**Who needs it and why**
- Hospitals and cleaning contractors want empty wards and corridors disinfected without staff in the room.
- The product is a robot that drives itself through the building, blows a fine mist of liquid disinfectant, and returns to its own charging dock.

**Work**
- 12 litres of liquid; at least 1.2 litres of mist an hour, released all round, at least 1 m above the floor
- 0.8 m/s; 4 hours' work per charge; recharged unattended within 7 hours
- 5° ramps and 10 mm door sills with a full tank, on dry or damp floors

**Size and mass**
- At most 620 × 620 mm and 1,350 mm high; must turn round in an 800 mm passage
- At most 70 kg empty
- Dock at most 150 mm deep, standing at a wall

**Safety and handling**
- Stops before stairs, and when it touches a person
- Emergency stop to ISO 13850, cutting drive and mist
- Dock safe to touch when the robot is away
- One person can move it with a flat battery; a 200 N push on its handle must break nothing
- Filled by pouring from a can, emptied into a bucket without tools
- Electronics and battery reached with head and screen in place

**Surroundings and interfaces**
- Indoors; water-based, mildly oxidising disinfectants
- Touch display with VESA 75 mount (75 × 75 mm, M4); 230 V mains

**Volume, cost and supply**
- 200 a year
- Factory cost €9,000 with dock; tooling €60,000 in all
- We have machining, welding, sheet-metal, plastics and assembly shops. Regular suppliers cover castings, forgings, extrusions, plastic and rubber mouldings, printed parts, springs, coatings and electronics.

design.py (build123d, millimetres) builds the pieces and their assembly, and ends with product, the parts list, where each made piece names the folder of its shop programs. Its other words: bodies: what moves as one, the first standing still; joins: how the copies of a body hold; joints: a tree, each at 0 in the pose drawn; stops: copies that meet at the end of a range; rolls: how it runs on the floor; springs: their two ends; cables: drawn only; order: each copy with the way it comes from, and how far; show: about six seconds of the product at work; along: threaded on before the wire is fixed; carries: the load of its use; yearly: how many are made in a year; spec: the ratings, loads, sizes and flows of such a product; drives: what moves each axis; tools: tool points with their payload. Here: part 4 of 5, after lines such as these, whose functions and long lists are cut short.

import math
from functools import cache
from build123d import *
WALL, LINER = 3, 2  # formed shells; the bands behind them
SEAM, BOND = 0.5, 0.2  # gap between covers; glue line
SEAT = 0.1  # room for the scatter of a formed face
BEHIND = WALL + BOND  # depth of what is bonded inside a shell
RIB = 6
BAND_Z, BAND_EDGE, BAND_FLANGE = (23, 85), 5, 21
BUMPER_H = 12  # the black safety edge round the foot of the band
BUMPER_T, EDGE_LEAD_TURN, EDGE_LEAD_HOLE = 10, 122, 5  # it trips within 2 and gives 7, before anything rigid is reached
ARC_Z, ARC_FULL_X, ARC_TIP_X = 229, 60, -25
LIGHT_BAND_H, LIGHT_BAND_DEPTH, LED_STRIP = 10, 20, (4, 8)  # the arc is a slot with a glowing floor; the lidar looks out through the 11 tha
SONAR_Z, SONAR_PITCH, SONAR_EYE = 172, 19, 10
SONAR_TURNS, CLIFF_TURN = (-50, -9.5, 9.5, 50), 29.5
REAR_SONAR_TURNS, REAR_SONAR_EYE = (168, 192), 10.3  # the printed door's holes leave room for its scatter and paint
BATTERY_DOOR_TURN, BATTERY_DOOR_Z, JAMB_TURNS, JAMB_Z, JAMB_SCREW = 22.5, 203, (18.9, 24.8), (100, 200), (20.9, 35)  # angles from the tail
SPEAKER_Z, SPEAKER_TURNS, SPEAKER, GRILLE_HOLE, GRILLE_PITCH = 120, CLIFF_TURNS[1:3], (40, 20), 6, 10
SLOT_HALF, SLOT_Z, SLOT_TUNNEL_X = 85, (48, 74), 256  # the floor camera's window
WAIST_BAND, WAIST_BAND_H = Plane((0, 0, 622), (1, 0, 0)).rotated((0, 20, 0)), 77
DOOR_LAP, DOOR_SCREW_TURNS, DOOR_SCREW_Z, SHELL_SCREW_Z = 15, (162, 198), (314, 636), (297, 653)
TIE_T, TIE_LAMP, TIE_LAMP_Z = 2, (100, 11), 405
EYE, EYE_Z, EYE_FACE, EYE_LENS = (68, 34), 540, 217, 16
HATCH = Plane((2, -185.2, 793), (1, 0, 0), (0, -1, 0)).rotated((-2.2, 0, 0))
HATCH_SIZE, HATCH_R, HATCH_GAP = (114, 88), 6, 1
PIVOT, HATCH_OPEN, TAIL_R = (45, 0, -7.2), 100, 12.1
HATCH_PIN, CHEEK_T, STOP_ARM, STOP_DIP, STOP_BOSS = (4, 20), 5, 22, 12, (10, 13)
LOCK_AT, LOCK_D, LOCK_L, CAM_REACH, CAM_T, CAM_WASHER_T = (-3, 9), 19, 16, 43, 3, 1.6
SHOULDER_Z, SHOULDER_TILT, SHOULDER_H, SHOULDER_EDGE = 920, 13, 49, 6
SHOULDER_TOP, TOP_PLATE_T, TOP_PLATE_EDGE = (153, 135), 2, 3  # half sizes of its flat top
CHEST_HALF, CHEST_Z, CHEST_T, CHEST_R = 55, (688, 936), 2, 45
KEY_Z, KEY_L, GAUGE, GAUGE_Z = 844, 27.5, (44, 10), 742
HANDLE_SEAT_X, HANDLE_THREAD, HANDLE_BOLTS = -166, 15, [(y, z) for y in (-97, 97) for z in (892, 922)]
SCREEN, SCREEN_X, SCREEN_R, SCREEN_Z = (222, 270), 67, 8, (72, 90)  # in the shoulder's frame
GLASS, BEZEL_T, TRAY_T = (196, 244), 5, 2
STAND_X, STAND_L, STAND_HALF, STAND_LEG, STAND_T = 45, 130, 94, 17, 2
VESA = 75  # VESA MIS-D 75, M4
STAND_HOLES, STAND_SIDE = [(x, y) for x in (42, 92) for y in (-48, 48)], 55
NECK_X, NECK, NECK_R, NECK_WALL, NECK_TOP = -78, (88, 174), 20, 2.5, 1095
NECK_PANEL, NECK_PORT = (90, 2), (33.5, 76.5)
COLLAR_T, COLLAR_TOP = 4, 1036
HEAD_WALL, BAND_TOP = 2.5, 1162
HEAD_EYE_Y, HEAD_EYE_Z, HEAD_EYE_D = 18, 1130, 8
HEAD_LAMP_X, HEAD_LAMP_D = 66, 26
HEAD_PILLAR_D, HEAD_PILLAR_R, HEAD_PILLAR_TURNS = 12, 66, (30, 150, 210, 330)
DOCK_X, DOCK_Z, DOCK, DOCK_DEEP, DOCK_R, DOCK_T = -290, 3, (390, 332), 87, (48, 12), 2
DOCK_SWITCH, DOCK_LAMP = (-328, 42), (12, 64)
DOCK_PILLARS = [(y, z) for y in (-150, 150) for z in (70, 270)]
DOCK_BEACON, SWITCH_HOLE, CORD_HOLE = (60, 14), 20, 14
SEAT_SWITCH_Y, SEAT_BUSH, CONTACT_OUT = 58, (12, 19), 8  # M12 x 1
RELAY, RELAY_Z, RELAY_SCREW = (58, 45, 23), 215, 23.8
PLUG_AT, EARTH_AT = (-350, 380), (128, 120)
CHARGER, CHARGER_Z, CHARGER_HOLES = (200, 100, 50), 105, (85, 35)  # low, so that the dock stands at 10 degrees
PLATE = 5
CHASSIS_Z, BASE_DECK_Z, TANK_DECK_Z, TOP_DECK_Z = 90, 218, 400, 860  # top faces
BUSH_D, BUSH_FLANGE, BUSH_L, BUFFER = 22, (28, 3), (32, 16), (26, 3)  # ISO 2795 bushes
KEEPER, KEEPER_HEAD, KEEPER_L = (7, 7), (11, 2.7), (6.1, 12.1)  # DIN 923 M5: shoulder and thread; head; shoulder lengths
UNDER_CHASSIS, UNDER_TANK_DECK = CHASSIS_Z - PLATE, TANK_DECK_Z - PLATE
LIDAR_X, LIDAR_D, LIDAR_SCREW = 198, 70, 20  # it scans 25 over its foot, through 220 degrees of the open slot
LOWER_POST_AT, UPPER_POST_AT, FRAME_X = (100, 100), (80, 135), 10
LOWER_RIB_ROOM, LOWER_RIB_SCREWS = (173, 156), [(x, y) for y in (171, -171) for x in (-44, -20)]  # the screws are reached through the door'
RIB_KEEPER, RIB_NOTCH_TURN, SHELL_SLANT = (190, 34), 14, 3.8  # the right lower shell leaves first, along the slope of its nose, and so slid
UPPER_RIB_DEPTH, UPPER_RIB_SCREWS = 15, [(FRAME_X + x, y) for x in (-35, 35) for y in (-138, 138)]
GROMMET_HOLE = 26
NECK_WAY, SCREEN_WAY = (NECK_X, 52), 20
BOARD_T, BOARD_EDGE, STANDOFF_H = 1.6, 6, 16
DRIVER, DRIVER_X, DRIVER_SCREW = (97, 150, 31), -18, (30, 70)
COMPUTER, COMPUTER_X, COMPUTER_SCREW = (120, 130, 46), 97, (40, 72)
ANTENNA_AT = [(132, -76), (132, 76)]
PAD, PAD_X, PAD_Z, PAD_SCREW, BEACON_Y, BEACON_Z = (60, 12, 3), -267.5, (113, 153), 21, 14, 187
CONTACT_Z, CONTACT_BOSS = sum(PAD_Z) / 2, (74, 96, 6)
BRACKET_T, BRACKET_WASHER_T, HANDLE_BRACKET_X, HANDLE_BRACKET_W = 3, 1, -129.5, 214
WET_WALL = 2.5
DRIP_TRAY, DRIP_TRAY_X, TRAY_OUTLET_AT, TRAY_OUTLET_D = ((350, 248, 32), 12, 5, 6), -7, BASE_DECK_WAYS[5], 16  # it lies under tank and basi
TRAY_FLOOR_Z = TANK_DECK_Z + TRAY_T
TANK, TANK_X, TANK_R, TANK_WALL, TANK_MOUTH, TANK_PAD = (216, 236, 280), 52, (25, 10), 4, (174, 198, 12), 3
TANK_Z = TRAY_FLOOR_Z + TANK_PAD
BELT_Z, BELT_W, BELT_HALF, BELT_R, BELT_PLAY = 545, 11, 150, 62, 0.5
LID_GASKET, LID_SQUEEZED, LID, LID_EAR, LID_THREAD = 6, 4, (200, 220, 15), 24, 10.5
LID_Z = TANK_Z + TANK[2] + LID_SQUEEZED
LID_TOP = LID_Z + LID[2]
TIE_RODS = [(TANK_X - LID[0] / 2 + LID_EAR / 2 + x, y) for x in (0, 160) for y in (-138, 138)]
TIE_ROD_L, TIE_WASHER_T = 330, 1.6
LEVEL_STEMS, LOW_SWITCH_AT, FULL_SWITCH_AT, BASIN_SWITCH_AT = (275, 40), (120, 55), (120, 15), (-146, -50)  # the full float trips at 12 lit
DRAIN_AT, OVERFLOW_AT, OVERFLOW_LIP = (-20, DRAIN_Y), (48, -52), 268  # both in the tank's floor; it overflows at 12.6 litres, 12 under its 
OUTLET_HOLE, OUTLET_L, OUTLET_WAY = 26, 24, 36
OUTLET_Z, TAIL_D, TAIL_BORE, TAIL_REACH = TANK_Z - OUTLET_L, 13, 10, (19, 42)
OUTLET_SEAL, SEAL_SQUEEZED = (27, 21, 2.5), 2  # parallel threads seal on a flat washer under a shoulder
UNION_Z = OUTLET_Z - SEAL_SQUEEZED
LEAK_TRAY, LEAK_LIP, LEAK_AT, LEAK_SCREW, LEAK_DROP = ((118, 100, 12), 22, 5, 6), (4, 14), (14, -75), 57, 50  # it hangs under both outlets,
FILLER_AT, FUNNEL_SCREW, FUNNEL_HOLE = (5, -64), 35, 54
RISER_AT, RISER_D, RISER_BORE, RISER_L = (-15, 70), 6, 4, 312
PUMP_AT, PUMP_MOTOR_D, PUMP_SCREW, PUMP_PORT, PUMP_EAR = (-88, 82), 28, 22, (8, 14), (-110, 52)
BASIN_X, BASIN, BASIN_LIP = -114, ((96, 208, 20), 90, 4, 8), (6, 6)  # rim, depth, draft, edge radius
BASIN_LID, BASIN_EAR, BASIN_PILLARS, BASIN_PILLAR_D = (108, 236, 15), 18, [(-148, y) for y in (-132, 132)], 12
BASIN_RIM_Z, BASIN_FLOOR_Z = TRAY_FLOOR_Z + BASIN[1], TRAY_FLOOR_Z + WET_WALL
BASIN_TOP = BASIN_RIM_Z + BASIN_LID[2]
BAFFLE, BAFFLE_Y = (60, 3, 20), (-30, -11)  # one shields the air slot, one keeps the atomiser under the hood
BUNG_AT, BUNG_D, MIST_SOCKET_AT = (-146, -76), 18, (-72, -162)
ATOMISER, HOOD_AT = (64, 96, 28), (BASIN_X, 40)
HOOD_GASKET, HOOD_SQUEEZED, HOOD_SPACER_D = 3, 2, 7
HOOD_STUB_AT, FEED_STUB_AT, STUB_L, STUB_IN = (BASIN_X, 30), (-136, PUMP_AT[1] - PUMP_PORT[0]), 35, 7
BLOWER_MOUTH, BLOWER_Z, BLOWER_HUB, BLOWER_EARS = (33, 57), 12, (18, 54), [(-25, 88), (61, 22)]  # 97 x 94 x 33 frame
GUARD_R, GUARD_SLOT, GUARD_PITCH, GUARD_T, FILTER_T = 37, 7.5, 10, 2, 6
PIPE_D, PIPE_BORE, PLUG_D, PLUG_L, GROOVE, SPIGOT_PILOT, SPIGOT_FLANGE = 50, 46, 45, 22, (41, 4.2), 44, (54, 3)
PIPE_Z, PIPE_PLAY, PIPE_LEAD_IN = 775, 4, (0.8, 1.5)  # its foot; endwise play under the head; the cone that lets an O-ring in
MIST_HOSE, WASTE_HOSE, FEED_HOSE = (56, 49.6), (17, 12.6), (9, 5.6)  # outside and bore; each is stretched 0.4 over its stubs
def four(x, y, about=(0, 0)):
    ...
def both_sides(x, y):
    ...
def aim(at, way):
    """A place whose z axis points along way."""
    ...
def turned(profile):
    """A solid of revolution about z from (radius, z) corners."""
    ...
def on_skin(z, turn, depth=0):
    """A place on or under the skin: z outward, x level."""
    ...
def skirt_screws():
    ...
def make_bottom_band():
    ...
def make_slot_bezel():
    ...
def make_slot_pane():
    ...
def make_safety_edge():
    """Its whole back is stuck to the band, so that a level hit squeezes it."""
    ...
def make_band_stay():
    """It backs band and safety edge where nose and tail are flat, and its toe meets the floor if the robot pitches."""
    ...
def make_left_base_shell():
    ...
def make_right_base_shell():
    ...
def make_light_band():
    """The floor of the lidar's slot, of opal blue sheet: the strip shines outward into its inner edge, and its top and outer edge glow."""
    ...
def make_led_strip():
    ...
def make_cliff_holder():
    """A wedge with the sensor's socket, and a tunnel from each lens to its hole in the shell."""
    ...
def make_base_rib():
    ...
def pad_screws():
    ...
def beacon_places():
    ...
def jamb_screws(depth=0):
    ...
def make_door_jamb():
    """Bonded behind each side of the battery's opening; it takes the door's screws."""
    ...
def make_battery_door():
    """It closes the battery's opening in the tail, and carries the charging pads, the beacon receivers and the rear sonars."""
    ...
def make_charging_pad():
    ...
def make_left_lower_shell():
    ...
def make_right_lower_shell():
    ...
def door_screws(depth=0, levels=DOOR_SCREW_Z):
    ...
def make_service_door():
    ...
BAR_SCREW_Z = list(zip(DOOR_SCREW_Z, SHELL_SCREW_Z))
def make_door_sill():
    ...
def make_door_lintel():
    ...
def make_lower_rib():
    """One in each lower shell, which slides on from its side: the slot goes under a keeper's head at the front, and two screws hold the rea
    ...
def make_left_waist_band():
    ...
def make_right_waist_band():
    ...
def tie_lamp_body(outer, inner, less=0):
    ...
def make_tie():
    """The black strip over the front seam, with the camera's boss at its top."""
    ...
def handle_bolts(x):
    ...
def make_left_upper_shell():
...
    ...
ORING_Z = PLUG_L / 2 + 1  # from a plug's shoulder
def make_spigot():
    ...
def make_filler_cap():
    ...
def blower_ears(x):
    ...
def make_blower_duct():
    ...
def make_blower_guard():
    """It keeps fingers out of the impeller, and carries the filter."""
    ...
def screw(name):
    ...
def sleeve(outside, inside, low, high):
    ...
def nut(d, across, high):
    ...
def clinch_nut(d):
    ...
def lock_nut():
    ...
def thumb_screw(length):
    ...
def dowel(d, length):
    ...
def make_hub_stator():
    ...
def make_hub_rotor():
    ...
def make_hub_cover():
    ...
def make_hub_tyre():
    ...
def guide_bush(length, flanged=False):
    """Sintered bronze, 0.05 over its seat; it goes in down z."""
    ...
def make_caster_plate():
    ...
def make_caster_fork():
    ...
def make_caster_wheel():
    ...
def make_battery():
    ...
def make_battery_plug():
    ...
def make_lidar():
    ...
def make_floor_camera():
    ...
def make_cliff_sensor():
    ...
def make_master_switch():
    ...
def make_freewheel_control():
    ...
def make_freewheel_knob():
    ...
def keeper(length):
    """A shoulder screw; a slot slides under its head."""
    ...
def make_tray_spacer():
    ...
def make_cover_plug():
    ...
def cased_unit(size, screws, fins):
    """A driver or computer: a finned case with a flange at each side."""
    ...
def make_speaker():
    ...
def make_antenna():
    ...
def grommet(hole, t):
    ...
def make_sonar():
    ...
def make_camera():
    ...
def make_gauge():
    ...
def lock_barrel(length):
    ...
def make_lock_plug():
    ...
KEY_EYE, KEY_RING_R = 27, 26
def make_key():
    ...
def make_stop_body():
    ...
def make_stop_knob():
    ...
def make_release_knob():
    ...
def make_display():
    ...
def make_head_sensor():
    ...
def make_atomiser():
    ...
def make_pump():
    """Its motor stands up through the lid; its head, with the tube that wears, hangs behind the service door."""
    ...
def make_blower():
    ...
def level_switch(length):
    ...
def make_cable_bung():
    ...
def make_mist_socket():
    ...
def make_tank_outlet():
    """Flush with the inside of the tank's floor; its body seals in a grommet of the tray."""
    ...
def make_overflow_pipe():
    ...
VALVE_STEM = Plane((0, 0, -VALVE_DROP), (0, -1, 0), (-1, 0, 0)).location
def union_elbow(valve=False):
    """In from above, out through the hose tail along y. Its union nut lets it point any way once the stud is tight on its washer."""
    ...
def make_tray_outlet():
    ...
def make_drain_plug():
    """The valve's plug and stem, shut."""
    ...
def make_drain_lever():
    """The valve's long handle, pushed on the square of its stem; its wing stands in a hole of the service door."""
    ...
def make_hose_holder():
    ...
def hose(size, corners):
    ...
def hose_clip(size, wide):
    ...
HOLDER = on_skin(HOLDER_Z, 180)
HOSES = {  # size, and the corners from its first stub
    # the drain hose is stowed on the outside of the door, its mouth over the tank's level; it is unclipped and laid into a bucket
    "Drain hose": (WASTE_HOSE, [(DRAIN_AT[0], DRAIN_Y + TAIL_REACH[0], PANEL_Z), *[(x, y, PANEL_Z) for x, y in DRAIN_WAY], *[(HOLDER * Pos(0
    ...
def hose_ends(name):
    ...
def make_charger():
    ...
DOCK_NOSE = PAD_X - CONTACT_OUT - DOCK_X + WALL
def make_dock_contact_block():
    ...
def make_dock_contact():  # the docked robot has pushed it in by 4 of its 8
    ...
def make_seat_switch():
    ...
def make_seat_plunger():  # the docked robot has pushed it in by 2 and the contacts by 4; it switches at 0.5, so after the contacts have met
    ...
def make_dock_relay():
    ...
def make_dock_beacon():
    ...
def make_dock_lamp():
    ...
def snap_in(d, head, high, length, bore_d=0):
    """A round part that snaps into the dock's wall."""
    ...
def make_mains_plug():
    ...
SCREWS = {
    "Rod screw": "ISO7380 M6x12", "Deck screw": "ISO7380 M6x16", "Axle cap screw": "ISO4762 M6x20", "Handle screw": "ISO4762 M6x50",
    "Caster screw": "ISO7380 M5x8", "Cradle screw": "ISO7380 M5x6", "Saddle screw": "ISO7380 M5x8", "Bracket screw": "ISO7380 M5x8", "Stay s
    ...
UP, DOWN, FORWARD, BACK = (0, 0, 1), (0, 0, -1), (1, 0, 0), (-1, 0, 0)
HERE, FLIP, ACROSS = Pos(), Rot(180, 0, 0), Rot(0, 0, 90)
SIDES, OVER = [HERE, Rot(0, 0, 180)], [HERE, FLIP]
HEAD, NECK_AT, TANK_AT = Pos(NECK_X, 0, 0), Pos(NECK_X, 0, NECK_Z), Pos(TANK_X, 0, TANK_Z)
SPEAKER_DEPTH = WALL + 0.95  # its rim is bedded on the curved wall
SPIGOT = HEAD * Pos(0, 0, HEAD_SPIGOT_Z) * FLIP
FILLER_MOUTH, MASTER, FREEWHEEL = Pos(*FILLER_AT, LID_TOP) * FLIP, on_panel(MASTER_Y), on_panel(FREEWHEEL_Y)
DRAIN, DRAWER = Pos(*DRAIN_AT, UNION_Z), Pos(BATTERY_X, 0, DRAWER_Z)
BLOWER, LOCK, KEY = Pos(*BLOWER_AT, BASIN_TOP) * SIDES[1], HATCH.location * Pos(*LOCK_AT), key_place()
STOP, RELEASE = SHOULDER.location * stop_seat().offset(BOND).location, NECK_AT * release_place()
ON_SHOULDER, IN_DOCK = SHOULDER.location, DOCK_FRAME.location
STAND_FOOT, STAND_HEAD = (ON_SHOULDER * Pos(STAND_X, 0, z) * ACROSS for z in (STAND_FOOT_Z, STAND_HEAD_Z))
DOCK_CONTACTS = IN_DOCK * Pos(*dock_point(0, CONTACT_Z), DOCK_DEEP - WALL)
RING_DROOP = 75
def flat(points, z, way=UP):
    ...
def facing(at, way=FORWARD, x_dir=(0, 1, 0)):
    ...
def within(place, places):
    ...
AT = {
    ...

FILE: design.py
    "Post screw": flat(post_screws(LOWER_POST_AT), UNDER_CHASSIS, DOWN) + flat(post_screws(UPPER_POST_AT, FRAME_X), TANK_DECK_Z - PLATE, DOWN),
    "Sunk post screw": flat(post_screws(LOWER_POST_AT), TANK_DECK_Z) + flat(post_screws(UPPER_POST_AT, FRAME_X), TOP_DECK_Z),
    "Tank deck": [Pos(0, 0, TANK_DECK_Z)],
    "Drip tray": [Pos(DRIP_TRAY_X, 0, TANK_DECK_Z + DRIP_TRAY[1]) * FLIP],
    "Tray outlet": [Pos(*TRAY_OUTLET_AT, TRAY_FLOOR_Z), Pos(*LEAK_OUTLET_AT, LEAK_FLOOR_Z)],
    "Leak tray": [Pos(*LEAK_AT, LEAK_RIM_Z) * FLIP],
    "Tray spacer": flat(LEAK_SCREWS, UNDER_TANK_DECK, DOWN),
    "Outlet grommet": flat((DRAIN_AT, OVERFLOW_AT), TRAY_FLOOR_Z),
    "Tank pad": [Pos(TANK_X, 0, TRAY_FLOOR_Z)],
    "Tank": [TANK_AT],
    "Tank outlet": flat((DRAIN_AT, OVERFLOW_AT), TANK_Z),
    "Overflow pipe": [Pos(*OVERFLOW_AT, TANK_Z + TANK_WALL)],
    "Outlet seal": flat([OVERFLOW_AT], TANK_Z + TANK_WALL) + flat((DRAIN_AT, OVERFLOW_AT), OUTLET_Z, DOWN),
    "Hose tail": [Pos(*OVERFLOW_AT, UNION_Z) * SIDES[1]],
    "Drain valve": [DRAIN],
    **dict.fromkeys(("Drain plug", "Drain lever"), [DRAIN * VALVE_STEM]),
    "Hose holder": [HOLDER],
    "Tank belt": [Pos(0, 0, BELT_Z)],
    "Lid gasket": [TANK_AT * Pos(0, 0, TANK[2])],

    "Tank lid": [Pos(0, 0, LID_Z)],
    "Tie rod": flat(TIE_RODS, LID_TOP + 10),
    "Tie rod washer": flat(TIE_RODS, LID_TOP) + flat(TIE_RODS, LID_Z, DOWN),
    "Lid nut": flat(TIE_RODS, LID_TOP + TIE_WASHER_T),
    "Tie rod nut": (flat(TIE_RODS, LID_Z - TIE_WASHER_T, DOWN) + flat(TIE_RODS, UNDER_TANK_DECK, DOWN)  # the first four set the gasket's squeeze
                    + flat(TIE_RODS, BELT_Z, DOWN) + flat(TIE_RODS, BELT_Z + PLATE)),
    "Riser": [Pos(*RISER_AT, RISER_Z)],
    "Pump": [Pos(*PUMP_AT, LID_Z)],
    "Pump screw": flat(PUMP_SCREWS, LID_Z - 3, DOWN),
    "Low level switch": flat([LOW_SWITCH_AT], LID_Z),
    "High level switch": flat([FULL_SWITCH_AT], LID_Z) + flat([BASIN_SWITCH_AT], BASIN_RIM_Z),
    "Funnel gasket": [Pos(*FILLER_AT, LID_TOP)],
    "Filler funnel": [Pos(*FILLER_AT, FUNNEL_Z)],
    "Funnel screw": flat(FUNNEL_SCREWS, FUNNEL_Z + WET_WALL),
    "Filler cap": [FILLER_MOUTH],
    "Basin pillar": flat(BASIN_PILLARS, TANK_DECK_Z),
    "Basin screw": flat(BASIN_PILLARS, UNDER_TANK_DECK, DOWN),
    "Basin": [Pos(BASIN_X, 0, BASIN_RIM_Z) * FLIP],
    "Basin lid": [Pos(0, 0, BASIN_RIM_Z)],
    "Thumb screw": flat(BASIN_PILLARS, BASIN_TOP),
    "Baffle": [Pos(BASIN_X, y, z) for y, z in zip(BAFFLE_Y, (BASIN_RIM_Z, BASIN_FLOOR_Z + BAFFLE[2]))],
    "Atomiser": [Pos(*HOOD_AT, BASIN_FLOOR_Z)],
    "Cable bung": [Pos(*BUNG_AT, BASIN_TOP)],
    "Hood gasket": [Pos(*HOOD_AT, BASIN_TOP)],
    "Hood spacer": flat(HOOD_SCREWS, BASIN_TOP) + flat(FUNNEL_SCREWS, LID_TOP),
    "Mist hood": [Pos(*HOOD_AT, HOOD_Z)],
    "Hood screw": flat(HOOD_SCREWS, HOOD_Z + WET_WALL),
    "Hood stub": [Pos(*HOOD_STUB_AT, HOOD_TOP - STUB_IN)],
    "Feed stub": [Pos(*FEED_STUB_AT, HOOD_TOP - STUB_IN)],
    "Waste clip": [hose_ends(name)[0] for name in ("Drain hose", "Overflow hose", "Tray hose", "Leak hose")],
    "Feed clip": hose_ends("Suction hose") + hose_ends("Feed hose"),
    "Mist clip": hose_ends("Mist hose"),
    "Spigot": [SPIGOT],
    "O-ring": [SPIGOT * Pos(0, 0, SPIGOT_FLANGE[1] + ORING_Z), FILLER_MOUTH * Pos(0, 0, ORING_Z)],
    "Mist pipe": [HEAD * Pos(0, 0, PIPE_Z)],
    "Pipe collar": [NECK_AT],
    "Blower duct": [BLOWER],
    "Duct screw": flat(DUCT_SCREWS, BASIN_TOP + 3),
    "Blower": [BLOWER * Pos(0, 0, BLOWER_Z)],
    "Blower guard": [BLOWER * facing((BLOWER_MOUTH[0] / 2, 0, BLOWER_Z))],
    "Blower filter": [BLOWER * facing((BLOWER_MOUTH[0] / 2 + GUARD_T, BLOWER_HUB[0], BLOWER_Z + BLOWER_HUB[1]))],
    "Blower screw": within(BLOWER, blower_ears(BLOWER_MOUTH[0] / 2 + GUARD_T)),
    "Top deck": [Pos(0, 0, TOP_DECK_Z)],
    "Neck grommet": flat([NECK_WAY], NECK_Z),
    "Neck": [NECK_AT],
    "Neck screw": flat(four(*NECK_PORT, (NECK_X, 0)), TOP_DECK_Z - PLATE, DOWN),
    "Saddle screw": flat(SADDLE_SCREWS, TOP_DECK_Z + BRACKET_T),
    "Antenna": flat(ANTENNA_AT, TOP_DECK_Z),
    "Base rib": [Pos(0, 0, z) for z in (CHASSIS_Z, ARC_Z - RIB)],
    "Insert": (flat(skirt_screws(), CHASSIS_Z + RIB) + door_screws(BEHIND, BAR_SCREW_Z[0] + BAR_SCREW_Z[1]) + within(BLOWER, blower_ears(-BLOWER_MOUTH[0] / 2 - 0.3)) + jamb_screws(BEHIND)),
    "Door jamb": within(Pos(0, 0, sum(JAMB_Z) / 2), OVER),
    "Skirt screw": flat(skirt_screws(), BAND_Z[1] - WALL, DOWN),
    **dict.fromkeys(("Light band", "LED strip"), [Pos(0, 0, ARC_Z)]),
    "Sonar": [on_skin(SONAR_Z, turn) for turn in SONAR_TURNS + REAR_SONAR_TURNS],
    "Speaker": [on_skin(SPEAKER_Z, turn, SPEAKER_DEPTH) for turn in SPEAKER_TURNS],
    "Charging pad": [facing((PAD_X, 0, z), BACK, (0, 0, 1)) for z in PAD_Z],
    "Pad screw": pad_screws(),
    "Pad insert": [p * Pos(0, 0, -PAD[2]) for p in pad_screws()],
    "Beacon receiver": beacon_places(),
    "Slot pane": [Pos(0, 0, sum(SLOT_Z) / 2)],
    "Lower rib": within(Pos(0, 0, TANK_DECK_Z + RIB / 2), OVER),
    "Rib keeper": flat(both_sides(*RIB_KEEPER), TANK_DECK_Z),
    "Upper rib": [Pos(0, 0, TOP_DECK_Z)],
    "Rib screw": flat(LOWER_RIB_SCREWS, TANK_DECK_Z + RIB) + flat(UPPER_RIB_SCREWS, TOP_DECK_Z + RIB),
    "Left waist band": [WAIST_BAND.location],
    "Right waist band": [WAIST_BAND.location],
    "Camera": [facing((EYE_FACE - TIE_T, 0, EYE_Z))],
    "Door screw": door_screws(levels=DOOR_SCREW_Z + SHELL_SCREW_Z) + jamb_screws(),
    "Hatch": [HATCH.location],
    "Hatch frame": [HATCH.location],
    "Hatch pin": within(HATCH.location, hatch_pins(PIVOT, (HATCH_SIZE[1] - HATCH_PIN[1]) / 2)),
    "Stop pin": within(HATCH.location, hatch_pins(HATCH_STOP, HATCH_SIZE[1] / 2 - HATCH_GAP - STOP_BOSS[1])),
    "Lock barrel": [LOCK],
    "Lock plug": [LOCK],
    "Lock cam": [LOCK * Pos(0, 0, -LOCK_L - 0.1)],
    "Cam washer": [LOCK * Pos(0, 0, -LOCK_L - 0.1 - CAM_T) * FLIP],
    "Cam screw": [LOCK * Pos(0, 0, -LOCK_L - 0.1 - CAM_T - CAM_WASHER_T) * FLIP],
    "Lock nut": [LOCK * Pos(0, 0, -5) * FLIP, KEY * Pos(0, 0, -CHEST_T - 0.5) * FLIP],
    "Key switch": [KEY],
    "Key": [KEY],
    "Key ring": [KEY * Pos(0, 0, KEY_EYE) * Rot(-RING_DROOP, 0, 0) * Pos(0, -KEY_RING_R, 0)],
    "Battery gauge": [on_skin(GAUGE_Z, 0, -BOND)],
    "Handle spacer": handle_bolts(HANDLE_SEAT_X),
    "Handle screw": handle_bolts(HANDLE_BRACKET_X + BRACKET_T / 2),
    "Shoulder": [ON_SHOULDER],
    "Top plate": [ON_SHOULDER * Pos(0, 0, SHOULDER_H + SEAT)],
    "Screen foot": [STAND_FOOT],
    "Foot screw": within(ON_SHOULDER, flat(STAND_HOLES, STAND_FOOT_Z + 1)),
    "Foot grommet": [ON_SHOULDER * Pos(SCREEN_X, 0, STAND_FOOT_Z + STAND_T / 2)],
    "Screen mount": [STAND_HEAD],
    "Mount grommet": [ON_SHOULDER * Pos(SCREEN_X, 0, STAND_HEAD_Z - STAND_T / 2) * FLIP],
    "Mount screw": within(STAND_HEAD, stand_side(STAND_PIN_Z - STAND_HEAD_Z, STAND_HEAD_LINE[2][0] + 1)),
    "Screen tray": [ON_SHOULDER * Pos(SCREEN_X, 0, SCREEN_Z[0] + SCREEN_TRAY[1]) * FLIP],
    "Display": [ON_SHOULDER * Pos(SCREEN_X, 0, SCREEN_Z[0] + TRAY_T)],
    "Display screw": within(ON_SHOULDER, flat(four(VESA / 2, VESA / 2, (SCREEN_X, 0)), STAND_HEAD_Z - 1, DOWN)),
    **dict.fromkeys(("Screen bezel", "Screen gasket"), [ON_SHOULDER * Pos(SCREEN_X, 0, SCREEN_Z[1] - BEZEL_T)]),
    "Neck panel": [facing((NECK_X + NECK[0] / 2 - NECK_PANEL[1] + 0.1, 0, (NECK_TOP + COLLAR_TOP - 20) / 2), FORWARD, (0, 0, 1))],
    "Stop switch": [STOP],
    "Stop knob": [STOP],
    "Release switch": [RELEASE],
    "Release knob": [RELEASE],
    **dict.fromkeys(("Neck flare", "Head bowl", "Head floor", "Head crown"), [HEAD]),
    "Head pillar": [HEAD * Rot(0, 0, turn) * Pos(HEAD_PILLAR_R, 0, NECK_TOP + HEAD_WALL) for turn in HEAD_PILLAR_TURNS],
    "Bowl screw": within(HEAD, flat(HEAD_PILLARS, NECK_TOP, DOWN)),
    "Head bracket": [HEAD * Pos(0, 0, NECK_TOP) * Rot(0, 0, turn) for turn in (90, -90)],
    "Head screw": within(HEAD, flat(HEAD_SCREWS, NECK_TOP + HEAD_WALL)) + within(NECK_AT, neck_screws()),
    "Clinch nut": (within(STAND_FOOT, [p * FLIP for p in stand_side(STAND_PIN_Z - STAND_FOOT_Z, STAND_HALF - STAND_T / 2)]) + within(HEAD, flat(HEAD_SCREWS, NECK_TOP - STAND_T, DOWN))
                   + within(NECK_AT, [p * Pos(0, 0, HEAD_BRACKET_Y - STAND_T / 2 - NECK[1] / 2) * FLIP for p in neck_screws()])),
    "Saddle nut": within(ON_SHOULDER, flat(STAND_HOLES, SHOULDER_H - WALL - BRACKET_T, DOWN)),
    "Head lamp": [HEAD * Pos(HEAD_LAMP_X, 0, NECK_TOP)],
    "Presence sensor": [HEAD * facing((104.7, 0, HEAD_EYE_Z))],
    "Nozzle": within(HEAD, nozzle_places()),
    "Dock case": [IN_DOCK],
    "Dock face": [IN_DOCK * Pos(0, 0, DOCK_DEEP)],
    "Dock pillar": [aim((DOCK_BACK, y, z), BACK) for y, z in DOCK_PILLARS],
    "Dock screw": dock_back_screws(four(*CHARGER_HOLES, (0, CHARGER_Z))),
    "Pillar screw": dock_back_screws(DOCK_PILLARS),
    "Earth stud": dock_back_screws([EARTH_AT]),
    "Earth washer": [aim((DOCK_BACK, *EARTH_AT), FORWARD)],
    "Earth nut": [aim((DOCK_BACK + 0.5, *EARTH_AT), FORWARD)],
    "Charger": [facing((DOCK_BACK, 0, CHARGER_Z))],
    "Dock contact block": [DOCK_CONTACTS],
    "Dock contact": [DOCK_CONTACTS * Pos(0, z - CONTACT_Z, DOCK_NOSE) for z in PAD_Z],
    **dict.fromkeys(("Dock seat switch", "Dock plunger"), [DOCK_CONTACTS * Pos(SEAT_SWITCH_Y, 0)]),
    "Dock switch nut": [DOCK_CONTACTS * Pos(SEAT_SWITCH_Y, 0, WALL + 2)],
    "Dock relay": [facing((DOCK_BACK, 0, RELAY_Z))],
    "Dock relay screw": dock_back_screws(RELAY_SCREWS),
    "Dock relay nut": [aim((DOCK_BACK + 3, y, z), FORWARD) for y, z in RELAY_SCREWS],
    "Dock beacon": [IN_DOCK * Pos(*dock_point(0, BEACON_Z), DOCK_DEEP - WALL)],
    "Dock lamp": [IN_DOCK * dock_top()],
    "Dock switch": [IN_DOCK * dock_side(-1, *DOCK_SWITCH)],
    "Cord bush": [IN_DOCK * dock_side(1, *DOCK_SWITCH)],
    "Mains plug": [Pos(*PLUG_AT) * ACROSS],
}


def placed(name, piece):
    """All copies of a piece; what AT leaves out is built in the product's own frame."""
    return [place * piece for place in AT.get(name, [HERE])]


if __name__ == "__main__":
    assembly = Compound(children=[
        *placed("Chassis plate", make_chassis_plate()),  # Chassis plate
        *placed("Caster plate", make_caster_plate()),  # Caster plate
        *placed("Caster fork", make_caster_fork()),  # Caster fork
        *placed("Caster wheel", make_caster_wheel()),  # Caster wheel
        *placed("Caster screw", screw(SCREWS["Caster screw"])),  # Caster screw
        *placed("Lidar", make_lidar()),  # Lidar
        *placed("Lidar screw", screw(SCREWS["Lidar screw"])),  # Lidar screw
        *placed("Lidar shelf", make_lidar_shelf()),  # Lidar shelf
        *placed("Shelf screw", screw(SCREWS["Shelf screw"])),  # Shelf screw
        *placed("Floor camera", make_floor_camera()),  # Floor camera
        *placed("Camera screw", screw(SCREWS["Camera screw"])),  # Camera screw
        *placed("Cliff sensor", make_cliff_sensor()),  # Cliff sensor
        *placed("Cliff holder", make_cliff_holder()),  # Cliff holder
        *placed("Band stay", make_band_stay()),  # Band stay
        *placed("Stay screw", screw(SCREWS["Stay screw"])),  # Stay screw
        *placed("Switch bracket", make_switch_bracket()),  # Switch bracket
        *placed("Bracket washer", sleeve(10, 5.3, 0, BRACKET_WASHER_T)),  # Bracket washer
        *placed("Bracket screw", screw(SCREWS["Bracket screw"])),  # Bracket screw
        *placed("Master switch", make_master_switch()),  # Master switch
        *placed("Freewheel control", make_freewheel_control()),  # Freewheel control
        *placed("Freewheel knob", make_freewheel_knob()),  # Freewheel knob
        *placed("Hose grommet", grommet(GROMMET_HOLE, BRACKET_T)),  # Hose grommet
        *placed("Cover plug", make_cover_plug()),  # Cover plug
        *placed("Mist socket", make_mist_socket()),  # Mist socket
        *placed("Panel nut", nut(22, 27, 4)),  # Panel nut
        *placed("Grommet", grommet(GROMMET_HOLE, PLATE)),  # Grommet
        *placed("Tower", make_tower()),  # Tower
        *placed("Tower screw", screw(SCREWS["Tower screw"])),  # Tower screw
        *placed("Guide rod", make_guide_rod()),  # Guide rod
        *placed("Rod screw", screw(SCREWS["Rod screw"])),  # Rod screw
        *placed("Buffer", make_buffer()),  # Buffer
        *placed("Wheel spring", make_wheel_spring()),  # Wheel spring
        *placed("Wheel carrier", make_wheel_carrier()),  # Wheel carrier
        *placed("Guide bush", guide_bush(BUSH_L[0], True)),  # Guide bush
        *placed("Lower bush", guide_bush(BUSH_L[1])),  # Lower bush
        *placed("Axle cap", make_axle_cap()),  # Axle cap
        *placed("Axle cap screw", screw(SCREWS["Axle cap screw"])),  # Axle cap screw
        *placed("Hub stator", make_hub_stator()),  # Hub stator
        *placed("Hub encoder", sleeve(76, 48, -8, -2)),  # Hub encoder
        *placed("Hub brake", sleeve(82, 48, 2, 17)),  # Hub brake
        *placed("Hub brake disc", sleeve(82, 43, 17.3, 19.3)),  # Hub brake disc
        *placed("Hub bearing", sleeve(34.9, 17, 11, 21)),  # Hub bearing
        *placed("Hub magnets", sleeve(123, 115.2, -12, 12)),  # Hub magnets
        *placed("Hub rotor", make_hub_rotor()),  # Hub rotor
        *placed("Hub cover", make_hub_cover()),  # Hub cover
        *placed("Tyre", make_hub_tyre()),  # Tyre
        *placed("Battery tray", make_battery_tray()),  # Battery tray
        *placed("Tray screw", thumb_screw(16)),  # Tray screw
        *placed("Battery runner", make_battery_runner()),  # Battery runner
        *placed("Tray keeper", keeper(KEEPER_L[1])),  # Tray keeper
        *placed("Battery cradle", make_battery_cradle()),  # Battery cradle
        *placed("Battery pad", make_battery_pad()),  # Battery pad
        *placed("Battery", make_battery()),  # Battery
        *placed("Battery plug", make_battery_plug()),  # Battery plug
        *placed("Battery strap", make_battery_strap()),  # Battery strap
        *placed("Cradle screw", screw(SCREWS["Cradle screw"])),  # Cradle screw
        *placed("Base deck", make_base_deck()),  # Base deck
        *placed("Deck screw", screw(SCREWS["Deck screw"])),  # Deck screw
        *placed("Standoff", sleeve(4.2, 3, 0, STANDOFF_H)),  # Standoff
        *placed("Power board", make_power_board()),  # Power board
        *placed("Control board", make_control_board()),  # Control board
        *placed("Board screw", screw(SCREWS["Board screw"])),  # Board screw
        *placed("Wheel driver", cased_unit(DRIVER, DRIVER_SCREW, 9)),  # Wheel driver
        *placed("Computer", cased_unit(COMPUTER, COMPUTER_SCREW, 12)),  # Computer
        *placed("Speaker", make_speaker()),  # Speaker
        *placed("Unit screw", screw(SCREWS["Unit screw"])),  # Unit screw
        *placed("Lower post", make_lower_post()),  # Lower post
        *placed("Upper post", make_upper_post()),  # Upper post
        *placed("Post screw", screw(SCREWS["Post screw"])),  # Post screw
        *placed("Sunk post screw", screw(SCREWS["Sunk post screw"])),  # Sunk post screw
        *placed("Tank deck", make_tank_deck()),  # Tank deck
        *placed("Drip tray", make_drip_tray()),  # Drip tray
        *placed("Tray outlet", make_tray_outlet()),  # Tray outlet
        *placed("Outlet grommet", grommet(OUTLET_WAY, PLATE + TRAY_T)),  # Outlet grommet
        *placed("Tank pad", make_tank_pad()),  # Tank pad
        *placed("Tank", make_tank()),  # Tank
        *placed("Tank outlet", make_tank_outlet()),  # Tank outlet
        *placed("Overflow pipe", make_overflow_pipe()),  # Overflow pipe
        *placed("Outlet seal", sleeve(*OUTLET_SEAL[:2], 0, OUTLET_SEAL[2])),  # Outlet seal
        *placed("Hose tail", union_elbow()),  # Hose tail
        *placed("Leak tray", make_leak_tray()),  # Leak tray
        *placed("Tray spacer", make_tray_spacer()),  # Tray spacer
        *placed("Tank belt", make_tank_belt()),  # Tank belt
        *placed("Drain valve", union_elbow(valve=True)),  # Drain valve
        *placed("Drain plug", make_drain_plug()),  # Drain plug
        *placed("Drain lever", make_drain_lever()),  # Drain lever
        *placed("Lid gasket", make_lid_gasket()),  # Lid gasket
        *placed("Tank lid", make_tank_lid()),  # Tank lid
        *placed("Tie rod", turned([(0, 0), (3, 0), (3, 0.6 - TIE_ROD_L), (2.4, -TIE_ROD_L), (0, -TIE_ROD_L)])),  # Tie rod
        *placed("Tie rod washer", sleeve(12, 6.4, 0, TIE_WASHER_T)),  # Tie rod washer
        *placed("Tie rod nut", nut(6, 10, 5.2)),  # Tie rod nut
        *placed("Lid nut", lock_nut()),  # Lid nut
        *placed("Basin", make_basin()),  # Basin
        *placed("Basin lid", make_basin_lid()),  # Basin lid
        *placed("Basin pillar", make_basin_pillar()),  # Basin pillar
        *placed("Basin screw", screw(SCREWS["Basin screw"])),  # Basin screw
        *placed("Thumb screw", thumb_screw(25)),  # Thumb screw
        *placed("Cable bung", make_cable_bung()),  # Cable bung
        *placed("Baffle", make_baffle()),  # Baffle
        *placed("Atomiser", make_atomiser()),  # Atomiser
        *placed("Riser", make_riser()),  # Riser
        *placed("Pump", make_pump()),  # Pump
        *placed("Pump screw", screw(SCREWS["Pump screw"])),  # Pump screw
        *placed("Low level switch", level_switch(LEVEL_STEMS[0])),  # Low level switch
        *placed("High level switch", level_switch(LEVEL_STEMS[1])),  # High level switch
        *placed("Funnel gasket", make_funnel_gasket()),  # Funnel gasket
        *placed("Filler funnel", make_filler_funnel()),  # Filler funnel
        *placed("Funnel screw", screw(SCREWS["Funnel screw"])),  # Funnel screw
        *placed("Filler cap", make_filler_cap()),  # Filler cap
        *placed("Hood gasket", make_hood_gasket()),  # Hood gasket
        *placed("Hood spacer", sleeve(HOOD_SPACER_D, 4.2, 0, HOOD_SQUEEZED)),  # Hood spacer
        *placed("Mist hood", make_mist_hood()),  # Mist hood
        *placed("Hood screw", screw(SCREWS["Hood screw"])),  # Hood screw
        *placed("Hood stub", make_hood_stub()),  # Hood stub
        *placed("Feed stub", make_feed_stub()),  # Feed stub
        *placed("Drain hose", hose(*HOSES["Drain hose"])),  # Drain hose
        *placed("Overflow hose", hose(*HOSES["Overflow hose"])),  # Overflow hose
        *placed("Tray hose", hose(*HOSES["Tray hose"])),  # Tray hose
        *placed("Leak hose", hose(*HOSES["Leak hose"])),  # Leak hose
        *placed("Hose holder", make_hose_holder()),  # Hose holder
        *placed("Suction hose", hose(*HOSES["Suction hose"])),  # Suction hose
        *placed("Feed hose", hose(*HOSES["Feed hose"])),  # Feed hose
        *placed("Mist hose", hose(*HOSES["Mist hose"])),  # Mist hose
        *placed("Waste clip", hose_clip(WASTE_HOSE, 9)),  # Waste clip
        *placed("Feed clip", hose_clip(FEED_HOSE, 5)),  # Feed clip
        *placed("Mist clip", hose_clip(MIST_HOSE, 12)),  # Mist clip
        *placed("Spigot", make_spigot()),  # Spigot
        *placed("O-ring", Solid.make_torus(21.5, 1.5)),  # O-ring
        *placed("Mist pipe", make_mist_pipe()),  # Mist pipe
        *placed("Pipe collar", sleeve(63, PIPE_D + 0.2, 0, 38)),  # Pipe collar
        *placed("Blower duct", make_blower_duct()),  # Blower duct
        *placed("Duct screw", screw(SCREWS["Duct screw"])),  # Duct screw
        *placed("Blower", make_blower()),  # Blower
        *placed("Blower guard", make_blower_guard()),  # Blower guard
        *placed("Blower filter", Solid.make_cylinder(GUARD_R, FILTER_T)),  # Blower filter
        *placed("Blower screw", screw(SCREWS["Blower screw"])),  # Blower screw
        *placed("Top deck", make_top_deck()),  # Top deck
        *placed("Handle bracket", make_handle_bracket()),  # Handle bracket
        *placed("Neck", make_neck()),  # Neck
        *placed("Neck screw", screw(SCREWS["Neck screw"])),  # Neck screw
        *placed("Shoulder saddle", make_shoulder_saddle()),  # Shoulder saddle
        *placed("Saddle screw", screw(SCREWS["Saddle screw"])),  # Saddle screw
        *placed("Saddle nut", clinch_nut(5)),  # Saddle nut
        *placed("Neck grommet", grommet(SCREEN_WAY, PLATE + BRACKET_T)),  # Neck grommet
        *placed("Antenna", make_antenna()),  # Antenna
        *placed("Left base shell", make_left_base_shell()),  # Left base shell
        *placed("Right base shell", make_right_base_shell()),  # Right base shell
        *placed("Base rib", make_base_rib()),  # Base rib
        *placed("Insert", sleeve(5, 4, -6, 0)),  # Insert
        *placed("Light band", make_light_band()),  # Light band
        *placed("LED strip", make_led_strip()),  # LED strip
        *placed("Sonar", make_sonar()),  # Sonar
        *placed("Battery door", make_battery_door()),  # Battery door
        *placed("Door jamb", make_door_jamb()),  # Door jamb
        *placed("Charging pad", make_charging_pad()),  # Charging pad
        *placed("Pad screw", screw(SCREWS["Pad screw"])),  # Pad screw
        *placed("Pad insert", sleeve(4, 3, -4, 0)),  # Pad insert
        *placed("Beacon receiver", turned([(0, 1), (5.9, 1), (5.9, -2.5), (8, -2.5), (8, -6), (0, -6)])),  # Beacon receiver
        *placed("Bottom band", make_bottom_band()),  # Bottom band
        *placed("Safety edge", make_safety_edge()),  # Safety edge
        *placed("Slot bezel", make_slot_bezel()),  # Slot bezel
        *placed("Slot pane", make_slot_pane()),  # Slot pane
        *placed("Skirt screw", screw(SCREWS["Skirt screw"])),  # Skirt screw
        *placed("Left lower shell", make_left_lower_shell()),  # Left lower shell
        *placed("Right lower shell", make_right_lower_shell()),  # Right lower shell
        *placed("Lower rib", make_lower_rib()),  # Lower rib
        *placed("Rib keeper", keeper(KEEPER_L[0])),  # Rib keeper
        *placed("Door sill", make_door_sill()),  # Door sill
        *placed("Door lintel", make_door_lintel()),  # Door lintel
        *placed("Left waist band", make_left_waist_band()),  # Left waist band
        *placed("Right waist band", make_right_waist_band()),  # Right waist band
        *placed("Tie", make_tie()),  # Tie
        *placed("Tie lamp", tie_lamp_body(-TIE_T - SEAM, -SEAM, BOND)),  # Tie lamp
        *placed("Camera", make_camera()),  # Camera
        *placed("Rib screw", screw(SCREWS["Rib screw"])),  # Rib screw
        *placed("Service door", make_service_door()),  # Service door
        *placed("Door screw", screw(SCREWS["Door screw"])),  # Door screw
        *placed("Left upper shell", make_left_upper_shell()),  # Left upper shell
        *placed("Right upper shell", make_right_upper_shell()),  # Right upper shell
        *placed("Upper rib", make_upper_rib()),  # Upper rib
        *placed("Hatch frame", make_hatch_frame()),  # Hatch frame
        *placed("Hatch", make_hatch()),  # Hatch
        *placed("Hatch pin", dowel(*HATCH_PIN)),  # Hatch pin
        *placed("Stop pin", dowel(*HATCH_PIN)),  # Stop pin

        *placed("Lock barrel", lock_barrel(LOCK_L)),  # Lock barrel
        *placed("Lock plug", make_lock_plug()),  # Lock plug
        *placed("Lock cam", make_lock_cam()),  # Lock cam
        *placed("Cam washer", sleeve(12, 4.3, 0, CAM_WASHER_T)),  # Cam washer
        *placed("Cam screw", screw(SCREWS["Cam screw"])),  # Cam screw
        *placed("Lock nut", nut(LOCK_D, 22, 3)),  # Lock nut
        *placed("Handle", make_handle()),  # Handle
        *placed("Handle spacer", make_handle_spacer()),  # Handle spacer
        *placed("Handle screw", screw(SCREWS["Handle screw"])),  # Handle screw
        *placed("Chest panel", make_chest_panel()),  # Chest panel
        *placed("Chest brow", make_chest_brow()),  # Chest brow
        *placed("Key switch", lock_barrel(KEY_L)),  # Key switch
        *placed("Key", make_key()),  # Key
        *placed("Key ring", Solid.make_torus(KEY_RING_R, 0.8)),  # Key ring
        *placed("Battery gauge", make_gauge()),  # Battery gauge
        *placed("Shoulder", make_shoulder()),  # Shoulder
        *placed("Top plate", make_top_plate()),  # Top plate
        *placed("Screen foot", make_screen_foot()),  # Screen foot
        *placed("Foot screw", screw(SCREWS["Foot screw"])),  # Foot screw
        *placed("Foot grommet", grommet(SCREEN_WAY, STAND_T + TOP_PLATE_T + SEAT + WALL + BRACKET_T)),  # Foot grommet
        *placed("Screen mount", make_screen_mount()),  # Screen mount
        *placed("Mount grommet", grommet(SCREEN_WAY, STAND_T)),  # Mount grommet
        *placed("Mount screw", screw(SCREWS["Mount screw"])),  # Mount screw
        *placed("Screen tray", make_screen_tray()),  # Screen tray
        *placed("Display", make_display()),  # Display
        *placed("Display screw", screw(SCREWS["Display screw"])),  # Display screw
        *placed("Screen bezel", make_screen_bezel()),  # Screen bezel
        *placed("Screen gasket", make_screen_gasket()),  # Screen gasket
        *placed("Neck panel", make_neck_panel()),  # Neck panel
        *placed("Collar", make_collar()),  # Collar
        *placed("Stop switch", make_stop_body()),  # Stop switch
        *placed("Stop knob", make_stop_knob()),  # Stop knob
        *placed("Release switch", make_stop_body()),  # Release switch
        *placed("Release knob", make_release_knob()),  # Release knob
        *placed("Neck flare", make_neck_flare()),  # Neck flare
        *placed("Head bowl", make_head_bowl()),  # Head bowl
        *placed("Head bracket", make_head_bracket()),  # Head bracket
        *placed("Head screw", screw(SCREWS["Head screw"])),  # Head screw
        *placed("Clinch nut", clinch_nut(4)),  # Clinch nut
        *placed("Head lamp", turned([(0, -2), (9, -1.6), (12.9, -0.5), (12.9, HEAD_WALL), (16, HEAD_WALL), (16, 10), (0, 10)])),  # Head lamp
        *placed("Presence sensor", make_head_sensor()),  # Presence sensor
        *placed("Head floor", make_head_floor()),  # Head floor
        *placed("Head pillar", make_head_pillar()),  # Head pillar
        *placed("Bowl screw", screw(SCREWS["Bowl screw"])),  # Bowl screw
        *placed("Head crown", make_head_crown()),  # Head crown
        *placed("Nozzle", make_nozzle()),  # Nozzle
        *placed("Dock foot", make_dock_foot()),  # Dock foot
        *placed("Dock case", make_dock_case()),  # Dock case
        *placed("Dock face", make_dock_face()),  # Dock face
        *placed("Dock pillar", make_dock_pillar()),  # Dock pillar
        *placed("Dock screw", screw(SCREWS["Dock screw"])),  # Dock screw
        *placed("Pillar screw", screw(SCREWS["Pillar screw"])),  # Pillar screw
        *placed("Earth stud", screw(SCREWS["Earth stud"])),  # Earth stud
        *placed("Earth washer", sleeve(8, 4.3, 0, 0.5)),  # Earth washer
        *placed("Earth nut", nut(4, 7, 3.2)),  # Earth nut
        *placed("Charger", make_charger()),  # Charger
        *placed("Dock contact block", make_dock_contact_block()),  # Dock contact block
        *placed("Dock contact", make_dock_contact()),  # Dock contact
        *placed("Dock seat switch", make_seat_switch()),  # Dock seat switch
        *placed("Dock plunger", make_seat_plunger()),  # Dock plunger
        *placed("Dock switch nut", nut(SEAT_BUSH[0], 18, 6)),  # Dock switch nut
        *placed("Dock relay", make_dock_relay()),  # Dock relay
        *placed("Dock relay screw", screw(SCREWS["Dock relay screw"])),  # Dock relay screw
        *placed("Dock relay nut", nut(4, 7, 3.2)),  # Dock relay nut
        *placed("Dock beacon", make_dock_beacon()),  # Dock beacon
        *placed("Dock lamp", make_dock_lamp()),  # Dock lamp
        *placed("Dock switch", snap_in(SWITCH_HOLE, 23, 4, 20)),  # Dock switch
        *placed("Cord bush", snap_in(CORD_HOLE, 18, 8, 10, 6.5)),  # Cord bush
        *placed("Mains plug", make_mains_plug()),  # Mains plug
    ])


# ================================================================ the pieces
def made(material, finish, *names, **more):
    return {name: {"folder": name.lower().replace(" ", "_"), "material": material, "finish": finish, **more} for name in names}


def bought(what, material, finish, grams, *threads, **more):
    return {"bought": what, "material": material, "finish": finish, "grams": grams, **({"threads": list(threads)} if threads else {}), **more}


def thread(male, d, pitch, start, end, at=(0, 0)):
    return {"male": male, "d": d, "pitch": pitch, "from": [*at, start], "to": [*at, end]}


WHITE, BLACK, GREY, SILVER, BLUE = "#f4f3ee plastic", "#141416 plastic", "#8d8d8f plastic", "#b4b4b2 paint", "#2a14f0 plastic"
HUB = "6.5 in servo hub motor 24 V 150 W with 4096-count encoder, 5 N m, 12 peak, and spring-applied 4 N m brake with Bowden-cable hand release"
CASTER, CAM_LOCK, KEY_SWITCH = "swivel caster 63 mm, plate 60 x 60, 50 kg", "quarter-turn cam lock M19 x 16", "key switch M19, 30 V 5 A, with key"
STOP_BUTTON, DOCK_SPRUNG = "emergency stop button 22 mm, latching, 2 NC, 24 V 3 A", "sprung two-pole charging contact 30 V 10 A"
RELEASE_BUTTON, DRAIN_VALVE = "momentary push button 22 mm, 2 NO, 24 V 3 A", "PVC union angle valve G1/2 with 13 hose tail"
PULL_CONTROL, SEAT_SWITCH = "twist-lock pull control M22 for two Bowden cables, with 1 NC contact, 30 V 1 A", "panel-mount plunger limit switch M12, 1 NO, 30 V 5 A, overtravel 5.5"
PACK = "lithium-ion battery pack 25.9 V 35 Ah of 21700 cells, with BMS protection, thermistor and locking plug"

PIECES = {
    **made("ABS", WHITE, "Left base shell", "Right base shell", "Left lower shell", "Right lower shell", "Service door", "Left upper shell", "Right upper shell", "Screen tray", "Screen bezel",
           "Head bowl", "Head crown", "Head pillar"),
    **made("ABS V0", WHITE, "Dock case"),  # flame-retardant, as it houses the mains switch and its wiring
    **made("ABS", WHITE, "Base rib", "Lower rib", "Upper rib"),
    **made("ABS", SILVER, "Bottom band", "Shoulder"),
    **made("ABS", BLACK, "Left waist band", "Right waist band", "Chest panel", "Tie", "Top plate", "Drip tray", "Leak tray", "Battery runner"),
    **made("ABS", GREY, "Head floor", "Neck panel"),
    **made("acrylic", BLUE, "Light band"),  # a light-diffusing grade for edge lighting
    **made("acrylic", BLACK, "Dock face"),  # this and the slot pane are of tinted grades that pass infrared
    **made("acrylic", "#a3a29e plastic", "Slot pane"),
    **made("PA12", "#f4f3ee paint", "Hatch", "Neck flare", "Battery door"),
    **made("PA12", "#141416 paint", "Slot bezel", "Chest brow"),
    **made("PA12", SILVER, "Collar"),
    **made("PA12", WHITE, "Hatch frame", "Door sill", "Door lintel", "Door jamb", "Blower duct"),
    **made("PA12", BLACK, "Cliff holder"),
    **made("PVC", GREY, "Tank lid", "Basin", "Basin lid", "Baffle", "Riser", "Mist hood", "Hood stub", "Feed stub", "Mist pipe", "Spigot", "Filler funnel", "Filler cap", "Dock pillar"),
    **made("ABS", "#c9c9c6 plastic", "Nozzle"),
    **made("HDPE", "#ecebe2 plastic", "Tank"),
    **made("foam", "black foam", "Lid gasket", "Hood gasket", "Funnel gasket", "Screen gasket", "Battery pad"),
    **made("rubber EPDM", "black rubber", "Buffer", "Tank pad"),
    **made("mild steel S235", "zinc steel", "Chassis plate", "Tower", "Axle cap", "Handle bracket", "Shoulder saddle", "Battery cradle", "Battery strap", "Head bracket", "Lock cam",
           "Battery tray", "Base deck", "Blower guard", "Lidar shelf", "Switch bracket", "Band stay"),
    **made("mild steel S235", "black paint", "Screen foot", "Screen mount"),
    **made("mild steel S235", "#f4f3ee paint", "Dock foot"),
    **made("steel C45", "chrome", "Guide rod"),
    **made("spring steel", "zinc steel", "Wheel spring"),
    **made("aluminium 6061-T6", "aluminium", "Wheel carrier", "Tank deck", "Top deck", "Handle spacer", "Tank belt", "Basin pillar"),
    **made("aluminium 6063-T6", "aluminium", "Lower post", "Upper post"),
    **made("aluminium 6063-T6", "#f4f3ee paint", "Neck"),
    **made("aluminium A356", "#f4f3ee paint", "Handle"),
    **made("brass C260", "nickel", "Charging pad"),
    **made("FR4", "green plastic", "Power board", "Control board"),
    **{name: {"bought": size} for name, size in SCREWS.items()},
    **{name: {"bought": SCREWS[name], "material": "stainless steel 316"} for name in ("Funnel screw", "Hood screw", "Pump screw")},
    "Clinch nut": {"bought": "CLINCH M4"},
    "Saddle nut": {"bought": "CLINCH M5"},
    "Standoff": {"bought": f"STANDOFF M3x{STANDOFF_H}"},
    "Insert": {"bought": "INSERT M4x6"},
    "Pad insert": {"bought": "INSERT M3x4"},
    "Tie rod": {"bought": f"ROD M6x{TIE_ROD_L}"},
    "Tie rod washer": {"bought": "ISO7089 M6"},
    "Tie rod nut": {"bought": "ISO4032 M6"},
    "Lid nut": {"bought": "ISO7040 M6"},
    **dict.fromkeys(("Earth nut", "Dock relay nut"), {"bought": "ISO4032 M4"}),
    **dict.fromkeys(("Hatch pin", "Stop pin"), {"bought": "ISO2338 {}x{}".format(*HATCH_PIN)}),
    "Dock switch nut": {"bought": f"ISO4035 M{SEAT_BUSH[0]}x1"},
    "O-ring": {"bought": "ORING 40x3", "material": "rubber FKM"},
    "Hub stator": bought(HUB, "electrical steel M270-35A", "steel", 1150),
    "Hub encoder": bought(HUB, "FR4", "green plastic", 25),
    "Hub brake": bought(HUB, "steel", "zinc steel", 330),
    "Hub brake disc": bought(HUB, "steel", "steel", 55),
    "Hub bearing": bought(HUB, "bearing steel 100Cr6", "steel", 40),
    "Hub magnets": bought(HUB, "steel", "nickel", 260),
    "Hub rotor": bought(HUB, "aluminium A380", "black paint", 620),
    "Hub cover": bought(HUB, "aluminium A380", "black paint", 190),
    "Tyre": bought(HUB, "rubber", "black rubber", 380),
    "Caster plate": bought(CASTER, "steel", "zinc steel", 110),
    "Caster fork": bought(CASTER, "steel", "zinc steel", 120),
    "Caster wheel": bought(CASTER, "TPU", "grey rubber", 80),
    "Guide bush": bought("flanged sintered bronze bush 16 x 22 x 32, ISO 2795", "sintered bronze", "bronze", 42),
    "Lower bush": bought("sintered bronze bush 16 x 22 x 16, ISO 2795", "sintered bronze", "bronze", 19),
    "Grommet": bought("rubber grommet for a 26 hole", "rubber", "black rubber", 3),
    "Hose grommet": bought("rubber grommet for a 26 hole, groove 3", "rubber", "black rubber", 2),
    "Foot grommet": bought("rubber grommet for a 20 hole, groove 10", "rubber", "black rubber", 3),
    "Neck grommet": bought("rubber grommet for a 20 hole, groove 8", "rubber", "black rubber", 2),
    "Mount grommet": bought("rubber grommet for a 20 hole, groove 2", "rubber", "black rubber", 1),
    "Bracket washer": {"bought": "ISO7089 M5"},
    "Earth washer": bought("toothed lock washer DIN 6797 A4.3", "spring steel", "zinc steel", 0.1),
    "Battery": bought(PACK, "ABS", "#2456a8 plastic", 4300),
    "Battery plug": bought(PACK, "PA6", "black plastic", 20),
    "Master switch": bought("battery master switch 22 mm, 32 V 50 A", "PA6", "red plastic", 45, thread(True, 22, 1, 0, -14)),
    "Freewheel control": bought(PULL_CONTROL, "zinc", "zinc steel", 110, thread(True, 22, 1, 0, -14)),
    "Freewheel knob": bought(PULL_CONTROL, "steel", "yellow plastic", 30),
    "Cover plug": bought("keyed, latching 12-pole wire-to-wire connector pair, 3 pitch, 30 V 8.5 A, on a self-adhesive base", "PA6", "black plastic", 6),
    **{name: bought(f"slotted shoulder screw DIN 923 M5 x {length:.0f}", "steel", "zinc steel", grams, thread(True, 5, 0.8, 0, -KEEPER[1])) for name, length, grams in zip(("Rib keeper", "Tray keeper"), KEEPER_L, (5, 7))},
    "Tray spacer": bought(f"hexagon spacer M5 x {LEAK_DROP}, male and female", "stainless steel 303", "steel", 20, thread(True, 5, 0.8, 0, SEAM - PLATE), thread(False, 5, 0.8, LEAK_DROP, LEAK_DROP - 16)),
    "Panel nut": bought("panel nut M22x1", "PA6", "black plastic", 2, thread(False, 22, 1, 0, 4)),
    "Lidar": bought("360 degree lidar 12 m, 5 V 2 W", "PC", "black plastic", 190, *[thread(False, 3, 0.5, 0, -8, p) for p in four(LIDAR_SCREW, LIDAR_SCREW)]),
    "Floor camera": bought("infrared depth camera USB 5 V 2 W", "ABS", "black plastic", 75, *[thread(False, 3, 0.5, 0, -8, (0, y)) for _, y in FLOOR_CAMERA_SCREWS]),
    "Cliff sensor": bought("laser time-of-flight floor sensor 0.1 to 2 m, 100 Hz, with switching output, 12 V 0.3 W", "ABS", "#3a3a3c plastic", 8),
    "Safety edge": bought(f"self-adhesive pressure-sensitive safety edge {BUMPER_H} x {BUMPER_T}, 8k2, 3.3 V 0.01 W", "rubber EPDM", "black rubber", 170),
    "Wheel driver": bought("two-axis servo driver 24 V, 15 A a channel, CAN, with enable input", "aluminium 6063-T6", "black paint", 430),
    "Computer": bought("fanless navigation computer 12 V 25 W with IMU, Wi-Fi and 4G", "aluminium 6063-T6", "aluminium", 900),
    "Speaker": bought("speaker 40 mm, 4 ohm 3 W", "ABS", "black plastic", 30),
    "Antenna": bought("stub antenna 2.4 GHz and 4G, M6 stud", "TPE", "black plastic", 8, thread(True, 6, 1, 0, -7)),
    "Sonar": bought("ultrasonic range sensor 5 V 0.1 W", "ABS", "#3a3a3c plastic", 12),
    "Camera": bought("time-of-flight depth camera module USB 5 V 2 W", "ABS", "black plastic", 10),
    "Beacon receiver": bought("infrared receiver 3.3 V 0.01 W", "PC", "black plastic", 2),
    "Presence sensor": bought("two-eye infrared presence sensor 5 V 0.2 W", "ABS", "#3a3a3c plastic", 8),
    "LED strip": bought("blue LED strip 12 V 6 W in a clear sleeve {} x {}".format(*LED_STRIP), "PVC", BLUE, 35),
    "Tie lamp": bought("blue LED light bar 12 V 1 W", "PC", BLUE, 4),
    "Head lamp": bought("blue LED lamp 12 V 1 W", "PC", "#7fb4ff plastic", 8),
    "Battery gauge": bought("LED bar gauge 5 V 0.2 W", "PC", BLUE, 6),
    "Display": bought("10.1 in open-frame touch display with 244 x 196 cover glass, 12 V 10 W, VESA 75, with one USB-C socket in its back", "glass", "#1c1e22 plastic", 950, *[thread(False, 4, 0.7, 0, 8, p) for p in four(VESA / 2, VESA / 2)]),
    "Stop switch": bought(STOP_BUTTON, "PA6", "yellow plastic", 35, thread(True, 22, 1, 0, -12)),
    "Stop knob": bought(STOP_BUTTON, "PA6", "red plastic", 12),
    "Release switch": bought(RELEASE_BUTTON, "PA6", "black plastic", 35, thread(True, 22, 1, 0, -12)),
    "Release knob": bought(RELEASE_BUTTON, "PA6", "#2456a8 plastic", 3),
    "Lock barrel": bought(CAM_LOCK, "zinc", "chrome", 22, thread(True, LOCK_D, 1, 0, -LOCK_L)),
    "Lock plug": bought(CAM_LOCK, "zinc", "chrome", 14, thread(False, 4, 0.7, -LOCK_L - CAM_T, 7 - LOCK_L - CAM_T)),
    "Cam washer": bought("thick washer 4.3 x 12 x 1.6, DIN 7349", "steel", "zinc steel", 1.2),
    "Lock nut": bought("lock nut M19x1", "brass", "nickel", 3, thread(False, LOCK_D, 1, 0, 3)),
    "Key switch": bought(KEY_SWITCH, "zinc", "chrome", 30, thread(True, LOCK_D, 1, 0, -KEY_L)),
    "Key": bought(KEY_SWITCH, "brass", "nickel", 20),
    "Key ring": bought("split key ring 52", "stainless steel 304", "steel", 3),
    "Atomiser": bought("four-disc ultrasonic atomiser 24 V 100 W with dry-run cut-out", "stainless steel 316", "steel", 520),
    "Cable bung": bought("slit cable bung for an 18 hole", "silicone", "grey rubber", 4),
    "Mist socket": bought("sealed 8-pole panel socket M22 with its plug, 30 V 8 A", "PA6", "black plastic", 30, thread(True, 22, 1, 0, -16)),
    "Pump": bought("peristaltic pump 24 V 5 W, 0.1 l/min", "PP", "black plastic", 110),
    "Blower": bought("radial blower fan 97 x 94 x 33, 24 V 12 W", "PBT-GF30", "black plastic", 190),
    "Blower filter": bought("open-cell air filter pad 74 x 6", "foam", "black foam", 1),
    "Low level switch": bought(f"float switch M10 with sealing ring, stem {LEVEL_STEMS[0]}, 24 V 0.5 A", "PP", "white plastic", 20, thread(True, 10, 1.5, 0, LID[2] + 3)),
    "High level switch": bought(f"float switch M10 with sealing ring, stem {LEVEL_STEMS[1]}, 24 V 0.5 A", "PP", "white plastic", 8, thread(True, 10, 1.5, 0, LID[2] + 3)),
    "Hood spacer": bought("nylon spacer 7 x 4.2 x 2", "PA6", "white plastic", 0.1),
    "Thumb screw": bought("knurled thumb screw M5 x 25", "stainless steel 304", "steel", 14, thread(True, 5, 0.8, 0, -25)),
    "Tray screw": bought("knurled thumb screw M5 x 16 with locking patch", "stainless steel 304", "steel", 13, thread(True, 5, 0.8, 0, -16)),
    "Pipe collar": bought("PVC reducing bush 63 x 50", "PVC", GREY, 60),
